Hand-over note after a visit to a maker of data-centre switches.

They need a hot-pluggable SFP+ optical transceiver, 10GBASE-SR, for duplex LC cords: 10.3 Gbit/s over up to 300 m of OM3 fibre. Technicians swap modules in crowded, running racks and unplug the cords first. Volume is 300,000 a year.

**Given by the host and the cords** (mm, lengths from the cage stop)
- Cage, SFF-8432: module section 13.55 ±0.25 by 8.55 ±0.15, rear end at 47.5, underside open for the last 10.4 over a width of at least 11.9.
- Cage latch: a sprung tongue, 5.1 wide, whose window takes a post 2.65 wide, 2.6 long and 0.65 high, with its front face at 2.5.
- Host connector, SFF-8431: card edge 9.2 wide and 1.0 thick, 2.25 over the underside, ending 3.2 inside the rear; 20 pads at 0.8.
- LC plugs, IEC 61754-20: two ports 4.69 square, 6.25 apart; ferrules 1.25, stopped 9.2 to 10.2 behind the catch. A plug's latch needs 5 clear over the axis.

**Targets**
- At rest, at most 12 mm in front of the stop and 14 mm high over all. Ports stand 14.25 mm apart, so at most 14 mm wide in front of the cage.
- At most 22 g.
- Goes in with 18 N at most and, once released, comes out with 12.5 N at most. Latched, it holds against 90 N.
- Released with one finger and no tools, at 10 N or less. At rest, the release stays put against 3 N.
- 3.3 V, 1 W at most. Case 0 to 70 °C, cooled only by the host's air.
- A switch with every port filled must still pass EN 55032 class A.
- Mechanical parts and their assembly: 3 dollars at most.

# The design

**What the cage leaves me**

Almost everything behind the stop is fixed: the section, the post, the card edge. My freedom is in how the case divides, how the latch lets go, and how light gets from the plug to the chip. I measure x from the cage stop, positive into the cage, and z from the shell's underside.

Three loads matter. A latched module must hold 90 N at the post. A released one is drawn out with up to 12.5 N through whatever the technician holds. The plugs' springs push the ferrules rearward all the time. Heat is modest: 1 W in all, of which I allow 0.5 W for the transceiver chip. The signal's wavelength in air is 300/10.3 = 29 mm, so openings in the case should stay well under half of that.

**Dividing the case**

The underside must be open at the rear for the host's connector, so I open all of it. The body is then roof, sides and nose in one piece, and a cover closes it from below. A lid on top would put a screwed joint between the chip's heat and the cage, and would leave two large openings instead of one.

Machining loses on price. At three minutes a body, 300,000 take 15,000 hours a year. A folded sheet shell is cheap, but needs a separate nose for the LC bays, with another seam beside the ports. Aluminium casting would be lighter, but wants walls of about 1 mm; with draft, 13.6 outside then leaves about 11.4 inside, and my board is 11.5. Zinc fills the 0.6 to 0.85 mm walls I need, and 22 g leaves room for its weight. So body and cover are hot-chamber zinc castings, plated with nickel. The body's sides have 1 degree of draft outside and 1.5 inside. The body is 13.6 wide below and 13.3 above, which uses the cage's tolerance. One slide forms both bays, with only 0.4 degrees of draft because they guide the plugs.

The cover's two toes hook into eyes under the nose, and two bought M1.6 x 6 thread-forming screws pull it against the body's spigots. The same spigots, 2.9 in 3.0 holes, locate the board. The screws reach 3.9 mm into cored holes.

**Letting go of the tongue**

The post must be fixed and square-faced to carry 90 N, so something has to press the tongue off it. A pull tab is simple, but with a 9 mm nose only 3 mm remain to the 12 mm limit, too little to grip. A rocking lever that carries the post would put the 90 N through a pivot, and adds a pin and a spring.

I choose a wire bail that folds up against the nose and drives a slider. Its ends are cranked 2 mm off the pivot and lean 44 degrees forward at rest. A 90 degree swing moves them 2 x (sin 44° + sin 46°) = 2.8 mm rearward. They run in the slider's yoke, so the bail also brings the slider back, and no spring is needed. A 2.5 mm crank would hang 0.7 mm below the tray in mid-swing; this one hangs 0.2.

The slider has two prongs, 5.0 over both for the 5.1 tongue, with 3.0 between them for the 2.65 post. Their 45 degree ramps wedge the tongue down. The prongs reach 1.3 below the shell against the post's 0.65, so there is up to 0.65 in hand. The roofs of their channels back them up. Acetal slides dry on zinc and moulds in one pull.

With the bail at 90 degrees, the crossbar is in line with the pivot for a straight pull. Taken as a beam 12.7 long with 12.5 N spread over the 9.3 mm grip, it sees 25 N·mm, and 25/0.050 = 500 MPa in 0.8 wire. Wire of 0.6 would see about 1,190, over the 1,000 I allow in spring-hard 301 stainless. The bail swings on to 135 degrees, so that a slanted pull doesn't bend it.

At rest the crossbar sits behind two pips on the body and must spring 0.2 over them. It crosses above the ports, so its height comes from the plugs' latches: the shrunk-on sleeve's underside is 5.1 over the axis. Fitted plugs block the swing, which enforces unplugging first.

**From ferrule to die**

A sleeve, a lens and a holder as three pieces would need aligning to each other. I mould them as one barrel in clear PPSU, so the tool's core pins hold bore and lens in line. The ferrule bore is 1.253, its floor 9.9 behind the catch. An aspheric lens images the die on the fibre. Each bought TO-38 can, laser or receiver, has about 0.07 of sideways room and 0.4 of focus travel before it is glued. The barrel's flange passes the plug's push into a rib of the body. A bent flex joins can to board, so solder joints don't carry that push.

**Keeping 10 GHz inside**

Ten ribs on each side of the cover press on the body's walls, 3.6 mm apart, an eighth of a wavelength. Cast, they overlap the wall by 0.01; 15 µm of plating on both faces makes it 0.04. They lean 3 degrees and so bear low down, where the walls can spring. The scatter of two castings can use up that 0.04 and leave ribs without contact, so the overlap they need has to be worked out from measured samples, and the cover's tool corrected to it, before release. A metal wall closes round the barrels' necks.

To the cage, I use a ring of 0.05 stainless spring strip with twelve fingers, laid in a groove and laser-welded to itself at a seam on top. Separate clips above and below would leave each side unbonded for 8.5 mm. Underneath, the tongue still forces a 7 mm gap between fingers.

**Heat, and the small pieces**

The chip faces the roof. A filled silicone pad, 2.0 thick, is squeezed to 1.6 between them. At 3 W/mK it drops 0.5 x 0.0016/(3 x 0.000025) = 11 K. The controller, 3 x 3 and 0.05 W, sits behind the chip and does without a pad. The board is FR4, routed and bevelled. The white polyester label is 0.1 thick in a 0.15 recess, so the cage doesn't scrape it. Pad and label are die-cut, and the bail comes off a wire former.

**Putting it together**

The body lies upside down until the cover is screwed on. The populated board goes in with cans, barrels, flexes and pad attached, and a drop of epoxy in each saddle. The bail follows, swung open, with its sleeve already shrunk on. The slider's yoke drops over the crank. The cover hooks in at 12 degrees, swings shut and takes both screws; its rails close the bail's journals. Then the collar is sprung on and welded, and the label is stuck on.

**Check against the brief**

- Cage section: met nominally. About 13.7 wide at the underside, plated and closed (13.6 + 0.03 + 0.08), against 13.8; 13.33 at the top, against 13.3; 8.58 high. The width has little left for casting scatter, so it needs gauging on the first castings, and the body's tool correcting if they stray outside.
- Rear end, opening, post and card edge: met, at 47.5; 10.4 by 12.2 at the underside, against 11.9; 2.65 x 2.6 x 0.65; and 9.2 x 1.0, 2.25 up and ending 3.2 inside. The 20 pads come with the board's artwork and are still to be checked.
- LC ports: met nominally. 4.69 square at the cage stop, with 0.4 degrees of taper; 6.25 apart, ferrule stop at 9.9, latch room 5.1 against 5. That last 0.1 must cover the scatter of bail and sleeve, which is still to be measured.
- Room in front: met. 9.8 to the outside of the wire, against 12; 12.4 high and 13.6 wide as cast, both against 14.
- Mass: met, about 19 g against 22.
- Holding 90 N: to be tested. The post's root sees 90/4.9 = 18 MPa in shear, and the two screws 90/(2 x 1.08) = 42 MPa.
- 18 N in, 12.5 N out: to be tested; the collar's fingers and the host connector's contacts decide it.
- Release: I estimate about 6 N to open, but 2.5 to 9 over the tolerances. The 10 N limit should hold, but is to be tested. The 3 N at rest is missed at the loose end, so the 0.2 that the crossbar springs over the pips must be held closer; the model doesn't have this closer tolerance yet. How close has to be worked out on trial castings and bails before body and bail are released for production, and may cost a correction of the body's tool.
- 300 m link, 1 W at 3.3 V and case temperature: to be tested. Chip and cans add up to 0.62 W, and the controller's 0.05 W makes it 0.67 W.
- EN 55032: to be tested, with the gap at the tongue as the first suspect.
- Price: not costed, so the 3 dollars aren't shown; parts and assembly, with the collar's weld, have to be priced before the tools are ordered. Casting, one-piece barrels and a release without springs serve it.

I accept some weak spots. Forced past 135 degrees, the bail bends. Folded up, it leaves no room for two fingers, so it must be swung out before the pull. A cover at the tight end of its tolerance needs a push of the thumb before its screws go in. Only the cans are sealed against damp.

design.py (build123d, millimetres) builds the pieces and their assembly, and ends with product, the parts list, where each made piece names the folder of its shop programs. Its other words: bodies: what moves as one, the first standing still; joins: how the copies of a body hold; joints: a tree, each at 0 in the pose drawn; holds_by: the pair that keeps a setting, or hand, or load; flexible: thin and springy; stops: copies that meet at the end of a range; loops: pins that close a linkage; order: each copy with the way it comes from, and how far; show: about six seconds of the product at work; stands: false if it is held, hung or bolted down; mounted: what a wall, door or bench holds; along: threaded on before the wire is fixed; bends: pressed aside as the other moves; part_of: the larger machine; in_place: wound, tied or threaded where it sits; yearly: how many are made in a year; spec: the ratings, loads, sizes and flows of such a product; turn: leaves its place by turning; tools: tool points with their payload.

FILE: design.py
"""SFP+ optical transceiver, 10GBASE-SR, duplex LC. x = 0 is the stop against the cage, z = 0 the shell's underside."""
from math import cos, radians, sin, sqrt, tan

from build123d import *


# Shell: SFP module, SFF-8432
LENGTH, WIDTH, HEIGHT = 47.5, 13.6, 8.55  # the draft leaves 13.3 at the top; plated and closed, it stays within 13.55 +-0.25
NOSE, EDGE_R, CORNER_R, TAIL_CHAMFER = 9, 0.3, 0.5, (3.5, 1.3)
OUTER_DRAFT, INNER_DRAFT, SLIDE_DRAFT = 1, 1.5, 0.4  # the bays guide their plugs, and have the least
ROOM_W, ROOF_Z, WALL, ROOT_R, SEAM, PLAY = 12.1, 7.7, 0.8, 0.3, 0.1, 0.1
CONTACTS, CONTACT_PITCH, CONTACT_D, NIP = 10, 3.6, 0.6, 0.01  # ribs on the cover's sides press on the body's walls and close the shield; the plating adds to their nip
CONTACT_DRAFT = 3  # the ribs lean away from the walls, and bear at their lower edge, where the walls can spring
OPEN_X, OPEN_W, OPEN_H = LENGTH - 10.4, 12.2, 5.5  # open underneath for the host's connector
POST_X, POST_L, POST_W, POST_H, POST_LAND, POST_TIP = 2.5, 2.6, 2.65, 0.65, 0.7, 0.6  # latch post
RECESS_X, RECESS_L, RECESS_W, RECESS_R, RECESS_DEPTH = 11.3, 35.2, 11.2, 1.8, 0.15
LABEL_X, LABEL_L, LABEL_W, LABEL_POINT, LABEL_T = 12.2, 32.3, 9.8, 4, 0.1

# Ports: LC duplex, IEC 61754-20
PORT_PITCH, AXIS_Z, BAY = 6.25, 4, 4.69
PORTS = (PORT_PITCH / 2, -PORT_PITCH / 2)  # transmit, receive
CATCH_X, LIP_X, WINDOW_X, LEDGE_X = -6.4, -7.4, -3.2, -4.8
LATCH_SLOT, LIP_Z, LIP_BEVEL, CHANNEL_Z = 2.7, 7.1, 0.3, 7.5
LATCH_ROOM = 5.1  # over the axis, free for the plugs' latches where they rise out of their windows
CHEEK_Z, DIVIDER_Z, CHEEK_R = 7.8, 6.9, 1.2
MARK_X, MARK_L, MARK_W, MARK_DEPTH, MARK_ANGLE = -1.2, 2, 0.3, 0.15, 17
FERRULE_X = CATCH_X + 9.9
FLOOR_Z, FLOOR_X = AXIS_Z - BAY / 2, -0.85  # behind FLOOR_X the cover is the bays' floor

# Optics
BORE_D, BORE_L, LEAD_IN = 1.253, 4, 1.75  # LC sleeve, 1.251 to 1.255, off a ground core pin
STUB_D, STUB_CHAMFER, FLANGE_D, FLANGE_X = 2.95, 0.2, 4, 2.5  # the stub enters the LC plug's nose bore of 3.1
NECK_D, NECK_X, NECK_L, RIB_T, BARREL_D, SADDLE_X, FLOAT = 3, 3.35, 1.8, 1.1, 5.3, 8, 0.05
LENS_X, LENS_D, LENS_R, LENS_CONIC = 6.2, 1.1, 0.55, -1.2  # asphere: at index 1.64 it images a die 1.55 from its vertex on the fibre
BARREL_END, SOCKET_D, CAN_X = 9.4, 3.3, 9.8  # the can has room to be centred, and focused by 0.4 either way, before its glue sets
CAP_D, CAP_L, HEADER_D, HEADER_L, LEADS, LEAD_D, LEAD_CIRCLE = 3.1, 2.8, 3.8, 1, 5, 0.3, 1.4  # the die lies 1 behind the cap's face
FLEX_W, FLEX_T, FLEX_R, FLEX_LAP = 3.6, 0.1, 1.05, 1.6  # bent round ten thicknesses

# Board: card edge of SFF-8431
BOARD_X, BOARD_END, BOARD_W, BOARD_T, BOARD_Z = 13.5, LENGTH - 3.2, 11.5, 1, 2.25
BOARD_TOP, BOARD_GAP, TONGUE_W, TONGUE_X, BEVEL = BOARD_Z + BOARD_T, 0.15, 9.2, OPEN_X + 0.4, 0.3
SCREWS, SCREW_D, SCREW_L, SCREW_HEAD, SCREW_HEAD_H, SCREW_HOLE, SCREW_SINK = (17.8, 34), 1.6, 6, 3, 1, 1.8, 0.15
SCREW_RIM = SCREW_HEAD_H - (SCREW_HEAD - SCREW_D) / 2
BOSS_D, SPIGOT_D, BOARD_HOLE = 4, 2.9, 3  # the bosses' spigots locate the board, and pass through it to seat on the cover
PILOT_D, PILOT_DEPTH, PILOT_DRAFT = 1.52, 4.5, 0.5  # cored; the screws form their own threads
CHIP_X, CHIP, CHIP_H, PAD_T, PAD_SQUEEZE, PAD_SEAT, PEDESTAL = 25, 5, 0.9, 2, 0.4, 0.6, 6.8
PAD_Z = BOARD_TOP + CHIP_H + PAD_T - PAD_SQUEEZE
CONTROLLER_X, CONTROLLER, CONTROLLER_H = 30, 3, 0.8  # between the chip and the rear screw

# EMI collar
COLLAR_L, COLLAR_T, COLLAR_R = 7.8, 0.05, 0.25
GROOVE_L, GROOVE_R, GROOVE, TIP_GROOVE = COLLAR_L + 0.1, COLLAR_R + 0.1, 0.15, 0.4
BAND_ROOM = 0.05  # all round the bare groove, so that the band's ends meet on the plated and closed shell
SEAM_SLOT, HOOK, HOOK_Y = 0.45, 0.55, 0.03  # both ends turn down into a slot of the body, where a laser welds them together
FINGER_ROOT, FINGER_CREST, FINGER_TIP, FINGER_RISE, FINGER_DROP, FINGER_R = 3.5, 0.9, 0.15, 0.6, 0.25, 0.5
BAND_X, FINGER_GAP, TOP_PITCH, SIDE_PITCH = FINGER_ROOT + 0.2, 0.5, 3.25, 2.7
DIMPLE_X, DIMPLE_Y, DIMPLE_D = 5.9, 5.3, 0.5

# Bail: the tongue is off the post by 70 degrees; it swings on, clear of any slanted pull, until its crank lies flat on the track's roof
WIRE, BEND_R, BAIL_W, SWING = 0.8, 1.2, 12.7, 135
PIVOT_X, PIVOT_Z, LEG_X, KNEE_Z = -6.2, 0.2, -NOSE - WIRE / 2, 8.7
GRIP_D, GRIP_BORE, GRIP_L = 1.3, 0.72, 9.3  # 2:1 heat-shrink sleeve, as it is when shrunk
GRIP_X, GRIP_Z = -6.1, AXIS_Z + LATCH_ROOM + GRIP_D / 2
DETENT, PIP_Y, PIP_L, PIP_W, PIP_R = 0.2, 5.05, 0.7, 0.6, 0.2  # the shut bail's crossbar has sprung so far over two pips on the lips
CRANK, CRANK_LEAD, CRANK_W, JOG_W, END_GAP = 2, 44, 4.6, 6.5, 1.2  # both ends are cranked, and lean so many degrees forward
CRANK_X, CRANK_Z = PIVOT_X - CRANK * sin(radians(CRANK_LEAD)), PIVOT_Z - CRANK * cos(radians(CRANK_LEAD))
STROKE, JOURNAL_D = PIVOT_X + CRANK - CRANK_X, WIRE + PLAY
ARM_NOTCH_Y, ARM_NOTCH_H, ARM_NOTCH_CHAMFER, RELIEF_W = 5.75, 0.7, 0.5, 0.5

# Release: the crank's ends run in the slider's yoke, and drive it both ways between the body's roof and the cover's tray
TRAY_X, TRAY_W, TRAY_H, STOP_L, FLOOR_W, WEB_X, WEB_T = -7.4, 10.7, 2, 1.9, 11.2, -2.5, 0.75
TRACK_W, TRACK_TOP, RAIL_Z, TRACK_Z = 7.6, PIVOT_Z + JOURNAL_D / 2, PIVOT_Z - JOURNAL_D / 2, -1.4
TONGUE_ROOM, TONGUE_REACH, OVERRUN = 6.3, 1.7, 0.2
YOKE_W, YOKE_L, YOKE_SLOT, WING_X, WING_L = 3.1, 2.7, WIRE + 0.15, -5.6, 1.25
PRONG_Y, PRONG_W, PRONG_SLOT, RAMP, PRONG_LEAD = 2, 1, 1.3, 1.1, 0.25  # 5 over both, for a tongue of 5.1 (INF-8074i); at rest they end at the cage's mouth

# The cover's two toes hook into eyes under the nose, just ahead of the journals, and it swings shut about them
EYE_X, EYE_L, EYE_W, EYE_Y, WINDOW_W, TOE_W, TOE_Z, HOOK_TILT = -7.7, 1.1, 2.7, 4.35, 1.4, 1.1, -1.3, 12
CUT = Mode.SUBTRACT


def drafted(plan, z0, z1, draft, mode):
    """A cast feature with that plan at z0, narrowing by its draft toward z1."""
    solid = extrude(plan.sketch, abs(z1 - z0), taper=draft, mode=Mode.PRIVATE)
    add(Pos(0, 0, z0) * (solid if z1 > z0 else solid.mirror(Plane.XY)), mode=mode)


def block(x0, x1, width, z0, z1, y=0, draft=INNER_DRAFT, mode=Mode.ADD):
    with BuildSketch() as plan, Locations(((x0 + x1) / 2, y)):
        Rectangle(x1 - x0, width)
    drafted(plan, z0, z1, draft, mode)


def boss(x, y, d, z0, z1, mode=Mode.ADD, tie=0, draft=INNER_DRAFT):
    with BuildSketch() as plan, Locations((x, y)):
        Circle(d / 2)
        if tie:
            Rectangle(tie, d, align=(Align.MIN, Align.CENTER))
    drafted(plan, z0, z1, draft, mode)


def strip(points, radius, thickness):
    """The section of a bent strip about its middle line."""
    with BuildSketch() as section:
        with BuildLine():
            FilletPolyline(points, radius=radius)
        trace(line_width=thickness)
    return section.sketch


def neck_corners(depth):
    """The shell's section, so deep under its skin."""
    low, high = [WIDTH / 2 - depth - z * tan(radians(OUTER_DRAFT)) for z in (depth, HEIGHT - depth)]
    return [(high, HEIGHT - depth), (low, depth), (-low, depth), (-high, HEIGHT - depth)]


def cut_collar_groove():
    """The collar's groove round body and cover, deeper where the fingers' tips dip in."""
    for length, depth in ((GROOVE_L, GROOVE), (FINGER_CREST, TIP_GROOVE)):
        with BuildSketch(Plane.YZ) as ring:
            Polygon(*neck_corners(depth)[::-1], align=None)
            fillet(ring.vertices(), GROOVE_R)
            neck = ring.face()
            Rectangle(2 * WIDTH, 3 * HEIGHT)
            add(neck, mode=CUT)
        extrude(ring.sketch, length, dir=(1, 0, 0), mode=CUT)


def cut_seats():
    """Half-round seats for the barrels' necks and bodies."""
    for x, length, d in ((NECK_X, NECK_L, NECK_D), (SADDLE_X, RIB_T, BARREL_D)):
        with Locations([(x + length / 2, y, AXIS_Z) for y in PORTS]):
            Cylinder((d + FLOAT) / 2, length + 0.5, rotation=(0, 90, 0), mode=CUT)


def make_shell():
    """The body's outside."""
    with BuildPart() as shell:
        block(-NOSE - 1, LENGTH, WIDTH, 0, HEIGHT, draft=OUTER_DRAFT)
        fillet(shell.edges().group_by(Axis.Z)[-1], EDGE_R)
        with BuildSketch(Plane.XZ) as side:
            Polygon((-NOSE, 0), (LENGTH - TAIL_CHAMFER[0], 0), (LENGTH, TAIL_CHAMFER[1]), (LENGTH, HEIGHT), (LIP_X + LIP_BEVEL, HEIGHT),
                    (LIP_X, HEIGHT - LIP_BEVEL), (LIP_X, CHEEK_Z), (-NOSE, CHEEK_Z), align=None)
            fillet(side.vertices().group_by(Axis.X)[0].sort_by(Axis.Y)[-1], CHEEK_R)
        extrude(amount=WIDTH, both=True, mode=Mode.INTERSECT)
        cut_collar_groove()
    return shell.part


def make_bays():
    """The room of both LC plugs: frame, latch and the latch's ears."""
    mouth = BAY + 2 * NOSE * tan(radians(SLIDE_DRAFT))
    bottom = AXIS_Z - mouth / 2
    with BuildPart() as bays:
        for width, top, end in ((mouth, bottom + mouth, NECK_X), (mouth, LIP_Z + 0.1, LEDGE_X), (LATCH_SLOT + 0.1, CHANNEL_Z, FLANGE_X)):
            with BuildSketch(Plane.YZ.offset(-NOSE)):
                with Locations([(y, bottom) for y in PORTS]):
                    Rectangle(width, top - bottom, align=(Align.CENTER, Align.MIN))
            extrude(amount=NOSE + end, taper=SLIDE_DRAFT)
    return bays.part


def make_room():
    """The body's room for board and optics, between what hangs from its roof."""
    across, seat = ROOM_W + 1, CHIP + 0.4
    with BuildPart() as room:
        block(NECK_X - 0.2, LENGTH - WALL, ROOM_W, 0, ROOF_Z)
        # Two shield walls, the barrels' saddle, and the thick roof under the collar's seam
        block(0, NECK_X + NECK_L, across, ROOF_Z, AXIS_Z, mode=CUT)
        block(OPEN_X - RIB_T, OPEN_X, across, ROOF_Z, BOARD_TOP + BOARD_GAP, mode=CUT)
        block(SADDLE_X - PLAY, SADDLE_X + RIB_T + PLAY, across, ROOF_Z, AXIS_Z, mode=CUT)
        block(0, SADDLE_X + RIB_T / 2, across, ROOF_Z, ROOF_Z - WALL, mode=CUT)
        # Screw bosses, the rear one tied to its wall, with room for the thickest board; the thermal pad's pedestal and seat
        for x, tie in zip(SCREWS, (0, OPEN_X - RIB_T / 2 - SCREWS[1])):
            boss(x, 0, BOSS_D, ROOF_Z, BOARD_TOP + PLAY, CUT, tie)
            boss(x, 0, SPIGOT_D, BOARD_TOP + PLAY, BOARD_Z, CUT)
        block(CHIP_X - PEDESTAL / 2, CHIP_X + PEDESTAL / 2, PEDESTAL, ROOF_Z, PAD_Z - PAD_SEAT, mode=CUT)
        block(CHIP_X - seat / 2, CHIP_X + seat / 2, seat, PAD_Z - PAD_SEAT, PAD_Z)
        fillet([edge for level in room.faces().filter_by(Plane.XY).group_by(Axis.Z)[-2:] for edge in level.edges()], ROOT_R)
        # Openings for the host's connector and for the cover's part of the bays' floor, with its two webs
        block(OPEN_X, LENGTH + 1, OPEN_W, 0, OPEN_H)
        block(FLOOR_X, NECK_X, FLOOR_W + 2 * SEAM, 0, FLOOR_Z + SEAM)
        for way in (1, -1):
            block(WEB_X - SEAM, 0, WEB_T + 2 * SEAM, 0, FLOOR_Z + SEAM, way * (FLOOR_W - WEB_T) / 2)
    return room.part


def make_body():
    """Top, sides and nose in one casting, open underneath."""
    with BuildPart() as body:
        add(make_shell())
        add(make_room(), mode=CUT)
        cut_seats()
        # Track for slider and crank, and the journals' groove
        block(-NOSE - 1, FLOOR_X + 0.2, TRACK_W, 0, TRACK_TOP, mode=CUT)
        with BuildSketch(Plane.XZ):
            with Locations((PIVOT_X, 0)):
                SlotOverall(2 * TRACK_TOP, JOURNAL_D, rotation=90)
        extrude(amount=WIDTH, both=True, mode=CUT)
        # LC bays, latch windows, the slots between the lips, and the port marks
        add(make_bays(), mode=CUT)
        for y, way in zip(PORTS, (1, -1)):
            block(CATCH_X, WINDOW_X, BAY, HEIGHT, LIP_Z, y, OUTER_DRAFT, CUT)
            block(-NOSE - 1, LIP_X, BAY, HEIGHT, LIP_Z, y, OUTER_DRAFT, CUT)
            block(LIP_X - 1, CATCH_X + 1, LATCH_SLOT, HEIGHT, LIP_Z, y, OUTER_DRAFT, CUT)
            with BuildSketch(Plane.XY.offset(HEIGHT)):
                with Locations((MARK_X, y)):
                    SlotOverall(MARK_L, MARK_W, rotation=way * MARK_ANGLE)
            extrude(amount=-MARK_DEPTH, mode=CUT)
        with BuildSketch(Plane.XZ):  # the divider's rounded front
            Polygon((-NOSE, DIVIDER_Z - CHEEK_R), (-NOSE + CHEEK_R, DIVIDER_Z - CHEEK_R), (-NOSE + CHEEK_R, DIVIDER_Z), (LIP_X, DIVIDER_Z),
                    (LIP_X, HEIGHT), (-NOSE, HEIGHT), align=None)
            with Locations((-NOSE + CHEEK_R, DIVIDER_Z - CHEEK_R)):
                Circle(CHEEK_R, mode=CUT)
        extrude(amount=1, both=True, mode=CUT)
        with BuildSketch(Plane.XZ.offset(ARM_NOTCH_Y)):  # notches for the bail's lower arms
            Polygon((-NOSE, 0), (PIVOT_X + 1, 0), (PIVOT_X + 1 - ARM_NOTCH_H, ARM_NOTCH_H), (-NOSE + ARM_NOTCH_CHAMFER, ARM_NOTCH_H),
                    (-NOSE, ARM_NOTCH_H + ARM_NOTCH_CHAMFER), align=None)
        mirror(extrude(amount=2, mode=CUT), Plane.XZ, mode=CUT)
        # Room for the arms' bends, the eyes for the cover's toes, and the detent's pips
        for way in (1, -1):
            block(PIVOT_X - BEND_R, PIVOT_X + WIRE, RELIEF_W, 0, ARM_NOTCH_H, way * (TRAY_W + RELIEF_W) / 2, mode=CUT)
            block(EYE_X - EYE_L, EYE_X, EYE_W, TRACK_TOP, -TRAY_H, way * EYE_Y, OUTER_DRAFT)
            block(-NOSE, EYE_X + PLAY, WINDOW_W, 0, TOE_Z, way * EYE_Y, 0, CUT)
            block(CATCH_X - PIP_L, CATCH_X, PIP_W, HEIGHT, GRIP_Z - WIRE / 2 + DETENT, way * PIP_Y)
        fillet(body.edges().group_by(Axis.Z)[-1].filter_by(Axis.Y), PIP_R)
        # Label recess, and the collar's seam slot and pits
        with BuildSketch(Plane.XY.offset(HEIGHT)):
            with Locations((RECESS_X + RECESS_L / 2, 0)):
                RectangleRounded(RECESS_L, RECESS_W, RECESS_R)
        extrude(amount=-RECESS_DEPTH, mode=CUT)
        block(BAND_X - 0.1, GROOVE_L, SEAM_SLOT, HEIGHT, HEIGHT - GROOVE - HOOK - 0.05, draft=OUTER_DRAFT, mode=CUT)
        for y in (DIMPLE_Y, -DIMPLE_Y):
            boss(DIMPLE_X, y, DIMPLE_D + 0.3, HEIGHT, HEIGHT - GROOVE - 0.1, CUT)
        for x in SCREWS:
            boss(x, 0, PILOT_D, BOARD_Z, BOARD_Z + PILOT_DEPTH, CUT, draft=PILOT_DRAFT)
    return body.part


def make_track():
    """The slider's room in the cover: a track, open underneath for crank and yoke, and two slots that guide the prongs' tips."""
    with BuildPart() as track:
        block(TRAY_X - PLAY, FLOOR_X + SEAM, TRACK_W, RAIL_Z, TRACK_Z)
        block(TRAY_X - PLAY, PIVOT_X + CRANK + WIRE / 2, TONGUE_ROOM, TRACK_Z, -TRAY_H)
        block(PIVOT_X, CRANK_X + YOKE_L / 2 + STROKE + OVERRUN + PLAY, YOKE_W + 3 * PLAY, TRACK_Z, -TRAY_H)
        for y in (PRONG_Y, -PRONG_Y):
            block(FLOOR_X, 2 * PLAY, PRONG_SLOT + PLAY / 2, FLOOR_Z, 0, y)
    return track.part


def make_cover():
    inside, pan = ROOM_W - 2 * SEAM, ROOM_W - 2 * WALL - SEAM
    with BuildPart() as cover:
        # Pan that carries the board's edges, with the bays' floor, saddle, bosses and the shield wall, which the screws draw tight
        block(NECK_X, OPEN_X, inside, 0, BOARD_Z)
        block(NECK_X + RIB_T, OPEN_X - WALL, pan, BOARD_Z, WALL, mode=CUT)
        block(OPEN_X - 1, OPEN_X + 1, pan, BOARD_Z, BOARD_Z - BOARD_GAP, mode=CUT)
        block(FLOOR_X + SEAM, NECK_X + 0.2, FLOOR_W, RAIL_Z, FLOOR_Z)
        for x, top in ((NECK_X, AXIS_Z + NIP), (SADDLE_X, BOARD_Z)):
            block(x, x + RIB_T, inside, 0, top)
        for x, tie in zip(SCREWS, (0, OPEN_X - WALL / 2 - SCREWS[1])):
            boss(x, 0, BOSS_D - PLAY, 0, BOARD_Z)
            boss(x, 0, SCREW_HEAD + 2 * WALL, 0, SCREW_SINK + SCREW_HEAD_H, tie=tie)
        for way in (1, -1):  # contact ribs; the first runs up the shield wall's end
            for n in range(CONTACTS):
                boss(NECK_X + RIB_T / 2 + n * CONTACT_PITCH, way * ((ROOM_W - CONTACT_D) / 2 + NIP), CONTACT_D, 0, BOARD_Z if n else AXIS_Z + NIP,
                     draft=CONTACT_DRAFT)
        cut_seats()
        cut_collar_groove()
        # Tray under the nose, whose rails close the journals; the stop against the cage, the toes, and webs that tie it to the pan
        block(TRAY_X, 0, TRAY_W, RAIL_Z, -TRAY_H)
        with BuildSketch(Plane.XZ):
            Polygon((-STOP_L, RAIL_Z), (-STOP_L + 0.5, -TRAY_H), (0, -TRAY_H), (0, RAIL_Z), align=None)
        extrude(amount=WIDTH / 2, both=True)
        for way in (1, -1):
            block(EYE_X - EYE_L + PLAY, TRAY_X + PLAY, TOE_W, RAIL_Z, TOE_Z, way * EYE_Y)
            block(WEB_X, 0, WEB_T, RAIL_Z, FLOOR_Z, way * (FLOOR_W - WEB_T) / 2)
            block(0, STROKE + OVERRUN + PLAY, PRONG_SLOT, 0, TRACK_TOP, way * PRONG_Y, mode=CUT)  # its roof backs the prong
        add(make_track(), mode=CUT)
        block(-TONGUE_REACH, 1, TONGUE_ROOM, -TRAY_H, 0, mode=CUT)  # room for the cage's tongue
        with BuildSketch(Plane.XY.offset(GROOVE)):  # latch post: square to the front, pointed and ramped to the rear
            side = [(POST_X, -POST_W / 2), (POST_X + POST_LAND, -POST_W / 2), (POST_X + POST_L, -POST_TIP / 2)]
            Polygon(*side, *[(x, -y) for x, y in side[::-1]], align=None)
        extrude(amount=-GROOVE - POST_H)
        with BuildSketch(Plane.XZ):
            Polygon((POST_X + POST_LAND, -POST_H), (POST_X + POST_L, -POST_H), (POST_X + POST_L, 0), align=None)
        extrude(amount=POST_W, both=True, mode=CUT)
        with Locations([Plane((x, 0, SCREW_SINK + SCREW_RIM - PLAY), z_dir=(0, 0, -1)) for x in SCREWS]):
            CounterSinkHole(SCREW_HOLE / 2, SCREW_HEAD / 2 + PLAY, counter_sink_angle=90)
    return cover.part

def make_slider():
    top, bottom = TRACK_TOP - PLAY, TRACK_Z + PLAY
    with BuildPart() as slider:
        for y in (PRONG_Y, -PRONG_Y):
            block(WING_X, 0, PRONG_W, top, bottom, y, draft=0)
        chamfer(slider.edges().group_by(Axis.X)[-1].group_by(Axis.Z)[-1], PRONG_LEAD)
        chamfer(slider.edges().group_by(Axis.X)[-1].group_by(Axis.Z)[0], RAMP)  # 45 degree ramps wedge the cage's tongue off the post
        block(WING_X, WING_X + WING_L, TRACK_W - 3 * PLAY, top, bottom, draft=0)
        block(CRANK_X, WING_X, YOKE_W, top, bottom, draft=0)
        block(CRANK_X - YOKE_L / 2, CRANK_X + YOKE_L / 2, YOKE_W, top, -TRAY_H, draft=0)
        with Locations([(CRANK_X, way * (END_GAP / 2 - PLAY + YOKE_W / 2)) for way in (1, -1)]):  # a slot for each end of the crank
            Box(YOKE_SLOT, YOKE_W, 2 * TRAY_H, mode=CUT)
    return slider.part

def bail_path():
    """The wire's corners, from one half of the crank over the top to the other."""
    y = BAIL_W / 2
    half = [(CRANK_X, END_GAP / 2, CRANK_Z), (CRANK_X, CRANK_W / 2, CRANK_Z), (PIVOT_X, JOG_W / 2, PIVOT_Z), (PIVOT_X, y, PIVOT_Z),
            (LEG_X, y, 0), (LEG_X, y, KNEE_Z), (GRIP_X, y, GRIP_Z)]
    return half + [(x, -y, z) for x, y, z in half[::-1]]


def make_bail():
    corners = bail_path()
    with BuildPart() as bail:
        with BuildLine() as path:
            FilletPolyline(corners, radius=BEND_R)
        with BuildSketch(Plane(corners[0], z_dir=(0, 1, 0))):
            Circle(WIRE / 2)
        sweep(path=path.wire())
    return bail.part


def make_grip():
    with BuildPart() as grip:
        with BuildSketch(Plane.XZ):
            Circle(GRIP_D / 2)
            Circle(GRIP_BORE / 2, mode=CUT)
        extrude(amount=GRIP_L / 2, both=True)
    return grip.part


def collar_lines():
    """The middle lines of the band (y, z) and of a finger (x, height over the band)."""
    corners = neck_corners(GROOVE - BAND_ROOM - COLLAR_T / 2)
    top, y = corners[0][1], HOOK_Y
    band = [(y, top - HOOK), (y, top), *corners, (-y, top), (-y, top - HOOK)]
    return band, [(BAND_X, 0), (FINGER_ROOT, 0), (FINGER_CREST, FINGER_RISE), (FINGER_TIP, FINGER_RISE - FINGER_DROP)]


# Places of the fingers on the near side, the underside, the far side and the top
SIDE_FINGERS = [(k * SIDE_PITCH, SIDE_PITCH - FINGER_GAP) for k in (-1, 0, 1)]
TOP_FINGERS = [(k * TOP_PITCH, TOP_PITCH - FINGER_GAP) for k in (-1.5, -0.5, 0.5, 1.5)]
FINGERS = [SIDE_FINGERS, TOP_FINGERS[::3], SIDE_FINGERS, TOP_FINGERS]
NOTCH_X, NOTCH_W = POST_X + POST_L + 0.2, POST_W + 0.4


def make_collar():
    band, finger = collar_lines()
    corners = [Vector(0, *p) for p in band[2:6]]
    leaf = strip(finger, FINGER_R + COLLAR_T / 2, COLLAR_T)
    with BuildPart() as collar:
        extrude(Plane.YZ.offset(BAND_X) * strip(band, COLLAR_R + COLLAR_T / 2, COLLAR_T), COLLAR_L - BAND_X, dir=(1, 0, 0))
        for a, b, fingers in zip(corners, corners[1:] + corners[:1], FINGERS):
            face = Plane((a + b) / 2, x_dir=(1, 0, 0), z_dir=a - b)
            for place, width in fingers:
                extrude(face.offset(place) * leaf, width / 2, both=True)
        block(0, NOTCH_X, NOTCH_W, -1, 1, draft=0, mode=CUT)  # clears the latch post
        for lift, mode in ((0, Mode.ADD), (COLLAR_T, CUT)):  # two dimples sit in pits of the body
            with Locations([(DIMPLE_X, y, corners[0].Z - COLLAR_T + lift) for y in (DIMPLE_Y, -DIMPLE_Y)]):
                Cone(DIMPLE_D / 2 - lift, DIMPLE_D / 2 - lift + COLLAR_T, COLLAR_T, mode=mode)
    return collar.part


def make_barrel(stub_d=STUB_D):
    front, shoulder = FERRULE_X - BORE_L, NECK_X + NECK_L + PLAY
    bore, stub, socket = BORE_D / 2, stub_d / 2, SOCKET_D / 2
    sags = [(r**2 / (LENS_R + sqrt(LENS_R**2 - (1 + LENS_CONIC) * r**2)), r) for r in (n * LENS_D / 40 for n in range(21))]
    lens = [(LENS_X + sags[-1][0] - sag, r) for sag, r in sags]
    with BuildPart() as barrel:
        with BuildSketch() as section:
            with BuildLine():  # the LC ferrule stops on the bore's flat floor
                Polyline(lens[-1], (LENS_X, socket - 0.04), (BARREL_END, socket), (BARREL_END, BARREL_D / 2), (shoulder, BARREL_D / 2),
                         (shoulder, NECK_D / 2), (NECK_X, NECK_D / 2), (NECK_X, FLANGE_D / 2), (FLANGE_X, FLANGE_D / 2), (FLANGE_X, stub),
                         (front + STUB_CHAMFER, stub), (front, stub - STUB_CHAMFER), (front, LEAD_IN / 2), (front + LEAD_IN / 2 - bore, bore),
                         (FERRULE_X, bore), (FERRULE_X, 0.3), (FERRULE_X + 0.2, 0.25), (FERRULE_X + 0.2, 0), lens[0])
                Spline(lens)
            make_face()
            fillet([section.vertices().sort_by_distance(p)[0] for p in ((LENS_X, socket), (FLANGE_X, stub))], ROOT_R)
        revolve(axis=Axis.X)
    return barrel.part


def make_can():  # TO-38 package
    with BuildPart() as can:
        for d, length in ((CAP_D, -CAP_L), (HEADER_D, HEADER_L)):
            with BuildSketch(Plane.YZ.offset(CAN_X)):
                Circle(d / 2)
            extrude(amount=length)
        with BuildSketch(Plane.YZ.offset(CAN_X + HEADER_L)):
            with PolarLocations(LEAD_CIRCLE / 2, LEADS, 90):
                Circle(LEAD_D / 2)
        extrude(amount=0.5)
    return can.part


def make_flex():
    x, z, top, fold = CAN_X + HEADER_L + FLEX_T / 2, BOARD_TOP - AXIS_Z + FLEX_T / 2, LEAD_CIRCLE + FLEX_R, 2 * FLEX_R + FLEX_T
    line = [(x, -HEADER_D / 2), (x, top), (x + fold, top), (x + fold, z), (BOARD_X + FLEX_LAP, z)]
    with BuildPart() as flex:
        extrude(Plane.XZ * strip(line, FLEX_R, FLEX_T), FLEX_W / 2, both=True)
        with BuildSketch(Plane.YZ.offset(x)):
            with PolarLocations(LEAD_CIRCLE / 2, LEADS, 90):
                Circle(LEAD_D / 2 + 0.03)
        extrude(amount=FLEX_T, both=True, mode=CUT)
    return flex.part


def board_outline():
    with BuildSketch() as outline:
        for end, width in ((TONGUE_X, BOARD_W), (BOARD_END, TONGUE_W)):
            with Locations((BOARD_X, 0)):
                Rectangle(end - BOARD_X, width, align=(Align.MIN, Align.CENTER))
        fillet(outline.vertices(), CORNER_R)
    return outline.sketch


def make_board():
    with BuildPart() as board:
        extrude(board_outline(), BOARD_T)
        with BuildSketch(Plane.XZ):
            for z, way in ((0, 1), (BOARD_T, -1)):
                Polygon(*[(BOARD_END - BEVEL, z), (BOARD_END, z), (BOARD_END, z + way * BEVEL)][::way], align=None)
        extrude(amount=TONGUE_W, both=True, mode=CUT)
        with Locations([(x, 0) for x in SCREWS]):
            Hole(BOARD_HOLE / 2)
    return board.part


def make_chip(size=CHIP, height=CHIP_H):
    with BuildPart() as chip:
        Box(size, size, height, align=(Align.CENTER, Align.CENTER, Align.MIN))
    return chip.part


def make_thermal_pad():
    with BuildPart() as pad:
        with BuildSketch():
            RectangleRounded(CHIP, CHIP, CORNER_R)
        extrude(amount=PAD_T)
    return pad.part


def label_outline():
    half = LABEL_W / 2
    return [(0, 0), (LABEL_POINT, -half), (LABEL_L, -half), (LABEL_L, half), (LABEL_POINT, half)]


def make_label():
    with BuildPart() as label:
        with BuildSketch() as outline:
            Polygon(*label_outline(), align=None)
            fillet(outline.vertices(), CORNER_R)
        extrude(amount=LABEL_T)
    return label.part


def make_screw():  # thread-forming M1.6 x 6 with the head of ISO 7046
    r, head = SCREW_D / 2, SCREW_HEAD / 2
    with BuildPart() as screw:
        with BuildSketch(Plane.XZ):
            Polygon((0, 0), (0, -SCREW_L), (r - 0.2, -SCREW_L), (r, 0.2 - SCREW_L), (r, -SCREW_HEAD_H), (head, -SCREW_RIM), (head, 0), align=None)
        revolve()
        with BuildSketch():
            Rectangle(1.6, 0.35)
            Rectangle(0.35, 1.6)
        extrude(amount=-0.7, mode=CUT)
    return screw.part


if __name__ == "__main__":
    up = Pos(0, 0, TRAY_H)
    ports = [up * Pos(0, y, AXIS_Z) for y in PORTS]
    barrel, can, flex, screw = make_barrel(), make_can(), make_flex(), make_screw()
    assembly = Compound(children=[
        up * make_body(),  # Body-1
        up * make_cover(),  # Cover-1
        up * make_collar(),  # EMI spring collar-1
        up * make_bail(),  # Bail-1
        up * Pos(GRIP_X, 0, GRIP_Z) * make_grip(),  # Grip-1
        up * make_slider(),  # Release slider-1
        *[port * barrel for port in ports],  # Lens barrel
        ports[0] * can,  # Laser can-1
        ports[1] * can,  # Receiver can-1
        *[port * flex for port in ports],  # Flex
        up * Pos(0, 0, BOARD_Z) * make_board(),  # Board-1
        up * Pos(CHIP_X, 0, BOARD_TOP) * make_chip(),  # Transceiver chip-1
        up * Pos(CONTROLLER_X, 0, BOARD_TOP) * make_chip(CONTROLLER, CONTROLLER_H),  # Controller-1
        up * Pos(CHIP_X, 0, BOARD_TOP + CHIP_H) * make_thermal_pad(),  # Thermal pad-1
        *[up * Pos(x, 0, SCREW_SINK) * Rot(180, 0, 0) * screw for x in SCREWS],  # Screw
        up * Pos(LABEL_X, 0, HEIGHT - RECESS_DEPTH) * make_label(),  # Label-1
    ])

product = {
    "name": "SFP+ optical transceiver, 10GBASE-SR",
    "yearly": 300000,
    "pieces": {
        "Body": {"folder": "body", "material": "zinc", "finish": "nickel"},  # both castings: alloy ZnAl4
        "Cover": {"folder": "cover", "material": "zinc", "finish": "nickel"},
        "EMI spring collar": {"folder": "collar", "material": "stainless spring steel 301", "finish": "stainless steel", "flexible": True},
        "Bail": {"folder": "bail", "material": "stainless spring steel 301", "finish": "stainless steel", "flexible": True},  # springs over the pips
        "Grip": {"folder": "grip", "material": "TPE", "finish": "black plastic"},
        "Release slider": {"folder": "slider", "material": "acetal (POM)", "finish": "black plastic"},
        "Lens barrel": {"folder": "barrel", "material": "PPSU", "finish": "clear"},
        "Board": {"folder": "board", "material": "FR4", "finish": "green plastic"},
        "Thermal pad": {"folder": "thermal_pad", "material": "silicone", "finish": "#7d9cc0 rubber"},  # soft and ceramic-filled, 3 W/mK
        "Label": {"folder": "label", "material": "PET", "finish": "white plastic"},
        "Laser can": {"bought": "850 nm 10G VCSEL with monitor diode, TO-38, 0.02 W", "material": "steel", "finish": "gold", "grams": 0.15},
        "Receiver can": {"bought": "850 nm 10G PIN photodiode with amplifier, TO-38, 3.3 V 0.1 W", "material": "steel", "finish": "gold", "grams": 0.15},
        "Flex": {"bought": "polyimide flex jumper, 6 ways at 0.6", "material": "polyimide", "finish": "#b8691c plastic", "grams": 0.01, "flexible": True},
        "Transceiver chip": {"bought": "10G laser driver and limiting amplifier chip, QFN-40 5 x 5, 3.3 V 0.5 W", "finish": "black plastic", "grams": 0.07},
        "Controller": {"bought": "microcontroller for optical modules, QFN-24 3 x 3, 3.3 V 0.05 W", "finish": "black plastic", "grams": 0.02},
        "Screw": {"bought": "thread-forming countersunk screw M1.6x6, trilobular, A2", "material": "stainless steel 304", "finish": "stainless steel", "grams": 0.1,
                  "threads": [{"male": True, "d": SCREW_D, "pitch": -0.35, "from": [0, 0, -SCREW_HEAD_H], "to": [0, 0, -SCREW_L]}]},
    },
    "bodies": {"shell": ["Body-1"], "bail": ["Bail-1", "Grip-1"], "slider": ["Release slider-1"]},
    "joins": [
        ["Grip-1", "Bail-1", "press"], ["Label-1", "Body-1", "glue"],  # the label is self-adhesive
        ["Lens barrel-1", "Body-1", "glue"], ["Lens barrel-2", "Body-1", "glue"],  # a drop of epoxy in each saddle
        ["Laser can-1", "Lens barrel-1", "glue"], ["Receiver can-1", "Lens barrel-2", "glue"],
        ["Flex-1", "Laser can-1", "solder"], ["Flex-2", "Receiver can-1", "solder"],
        ["Flex-1", "Board-1", "solder"], ["Flex-2", "Board-1", "solder"], ["Transceiver chip-1", "Board-1", "solder"],
        ["Controller-1", "Board-1", "solder"],
    ],
    "joints": [
        {"name": "bail", "type": "hinge", "on": "shell", "moves": "bail", "at": [PIVOT_X, 0, TRAY_H + PIVOT_Z], "axis": [0, -1, 0], "range": [0, SWING],
         "holds_by": ["Bail-1", "Body-1"]},
        {"name": "release", "type": "slide", "on": "shell", "moves": "slider", "at": [WING_X, 0, TRAY_H], "axis": [1, 0, 0], "range": [0, STROKE]},
    ],
    "loops": [{"between": ["slider", "bail"], "type": "slot", "at": [CRANK_X, 0, TRAY_H + CRANK_Z], "axis": [0, 1, 0], "along": [0, 0, 1]}],
    "stops": [{"joint": "bail", "at": 0, "between": ["Bail-1", "Body-1"]}, {"joint": "bail", "at": SWING, "between": ["Bail-1", "Body-1"]}],
    "bends": [["Bail-1", "Body-1"]],
    "order": [
        {"put": ["Body-1"]},
        {"group": "engine", "steps": [
            {"put": ["Board-1"]},
            {"put": ["Transceiver chip-1"], "from": [0, 0, 1], "travel": 5},
            {"put": ["Controller-1"], "from": [0, 0, 1], "travel": 5},
            *[step for n, can in ((1, "Laser can-1"), (2, "Receiver can-1")) for step in (
                {"group": f"optic {n}", "steps": [{"put": [can]}, {"put": [f"Flex-{n}"], "from": [1, 0, 0], "travel": 5},
                                                  {"put": [f"Lens barrel-{n}"], "from": [-1, 0, 0], "travel": 8}]},
                {"put": [f"@optic {n}"], "from": [0, 0, 1], "travel": 10})],
            {"put": ["Thermal pad-1"], "from": [0, 0, 1], "travel": 5}]},
        {"put": ["@engine"], "from": [0, 0, -1], "travel": 12},
        {"group": "handle", "steps": [{"put": ["Bail-1"]}, {"put": ["Grip-1"], "in_place": "threaded"}]},  # slipped on loose, then shrunk with hot air
        {"put": ["@handle"], "turn": {"at": [PIVOT_X, 0, TRAY_H + PIVOT_Z], "axis": [0, -1, 0], "angle": 90}, "from": [0, 0, -1], "travel": 6},
        {"put": ["Release slider-1"], "from": [0, 0, -1], "travel": 6},
        {"put": ["Cover-1"], "turn": {"at": [EYE_X, 0, TRAY_H + TOE_Z], "axis": [0, 1, 0], "angle": HOOK_TILT},
         "path": [[EYE_L, 0, -EYE_L * tan(radians(HOOK_TILT))], [0, 0, -8]]},
        {"put": ["Screw-1", "Screw-2"], "from": [0, 0, -1], "travel": 8},
        {"put": ["EMI spring collar-1"], "in_place": "opened"},  # sprung open at its seam, drawn tight in its groove, and welded to a closed ring
        {"put": ["Label-1"], "from": [0, 0, 1], "travel": 3},
    ],
    "show": [{"move": {"bail": SWING}, "seconds": 2}, {"move": {"bail": 0}, "seconds": 1}, {"move": {"bail": SWING}, "seconds": 2}, {"move": {"bail": 0}, "seconds": 1}],
    # The case is kept apart from the circuit's ground, as SFF-8431 asks; the collar joins it to the host's cage
    "stands": False, "mounted": ["Body-1"], "part_of": "network switch",
    "spec": {
        "size": [57.3, 14.6, 12.4], "grams": 19, "volts": 3.3, "watts": 1,  # the size is over the bail's wire and the collar's free fingers
        "mates": [["Body-1", "SFP module"], ["Body-1", "LC adapter"]],
        "swap": {"pull": [-1, 0, 0], "grip": "Grip-1", "release": "bail", "tools": False},
        "work": [{"drive": "bail", "by": "finger", "out": "release", "travel": 3.3, "newtons": 10}],
        "loads": [{"on": "Cover-1", "newtons": 90, "way": [1, 0, 0], "at": [POST_X, 0, TRAY_H - POST_H / 2]}],
    },
}
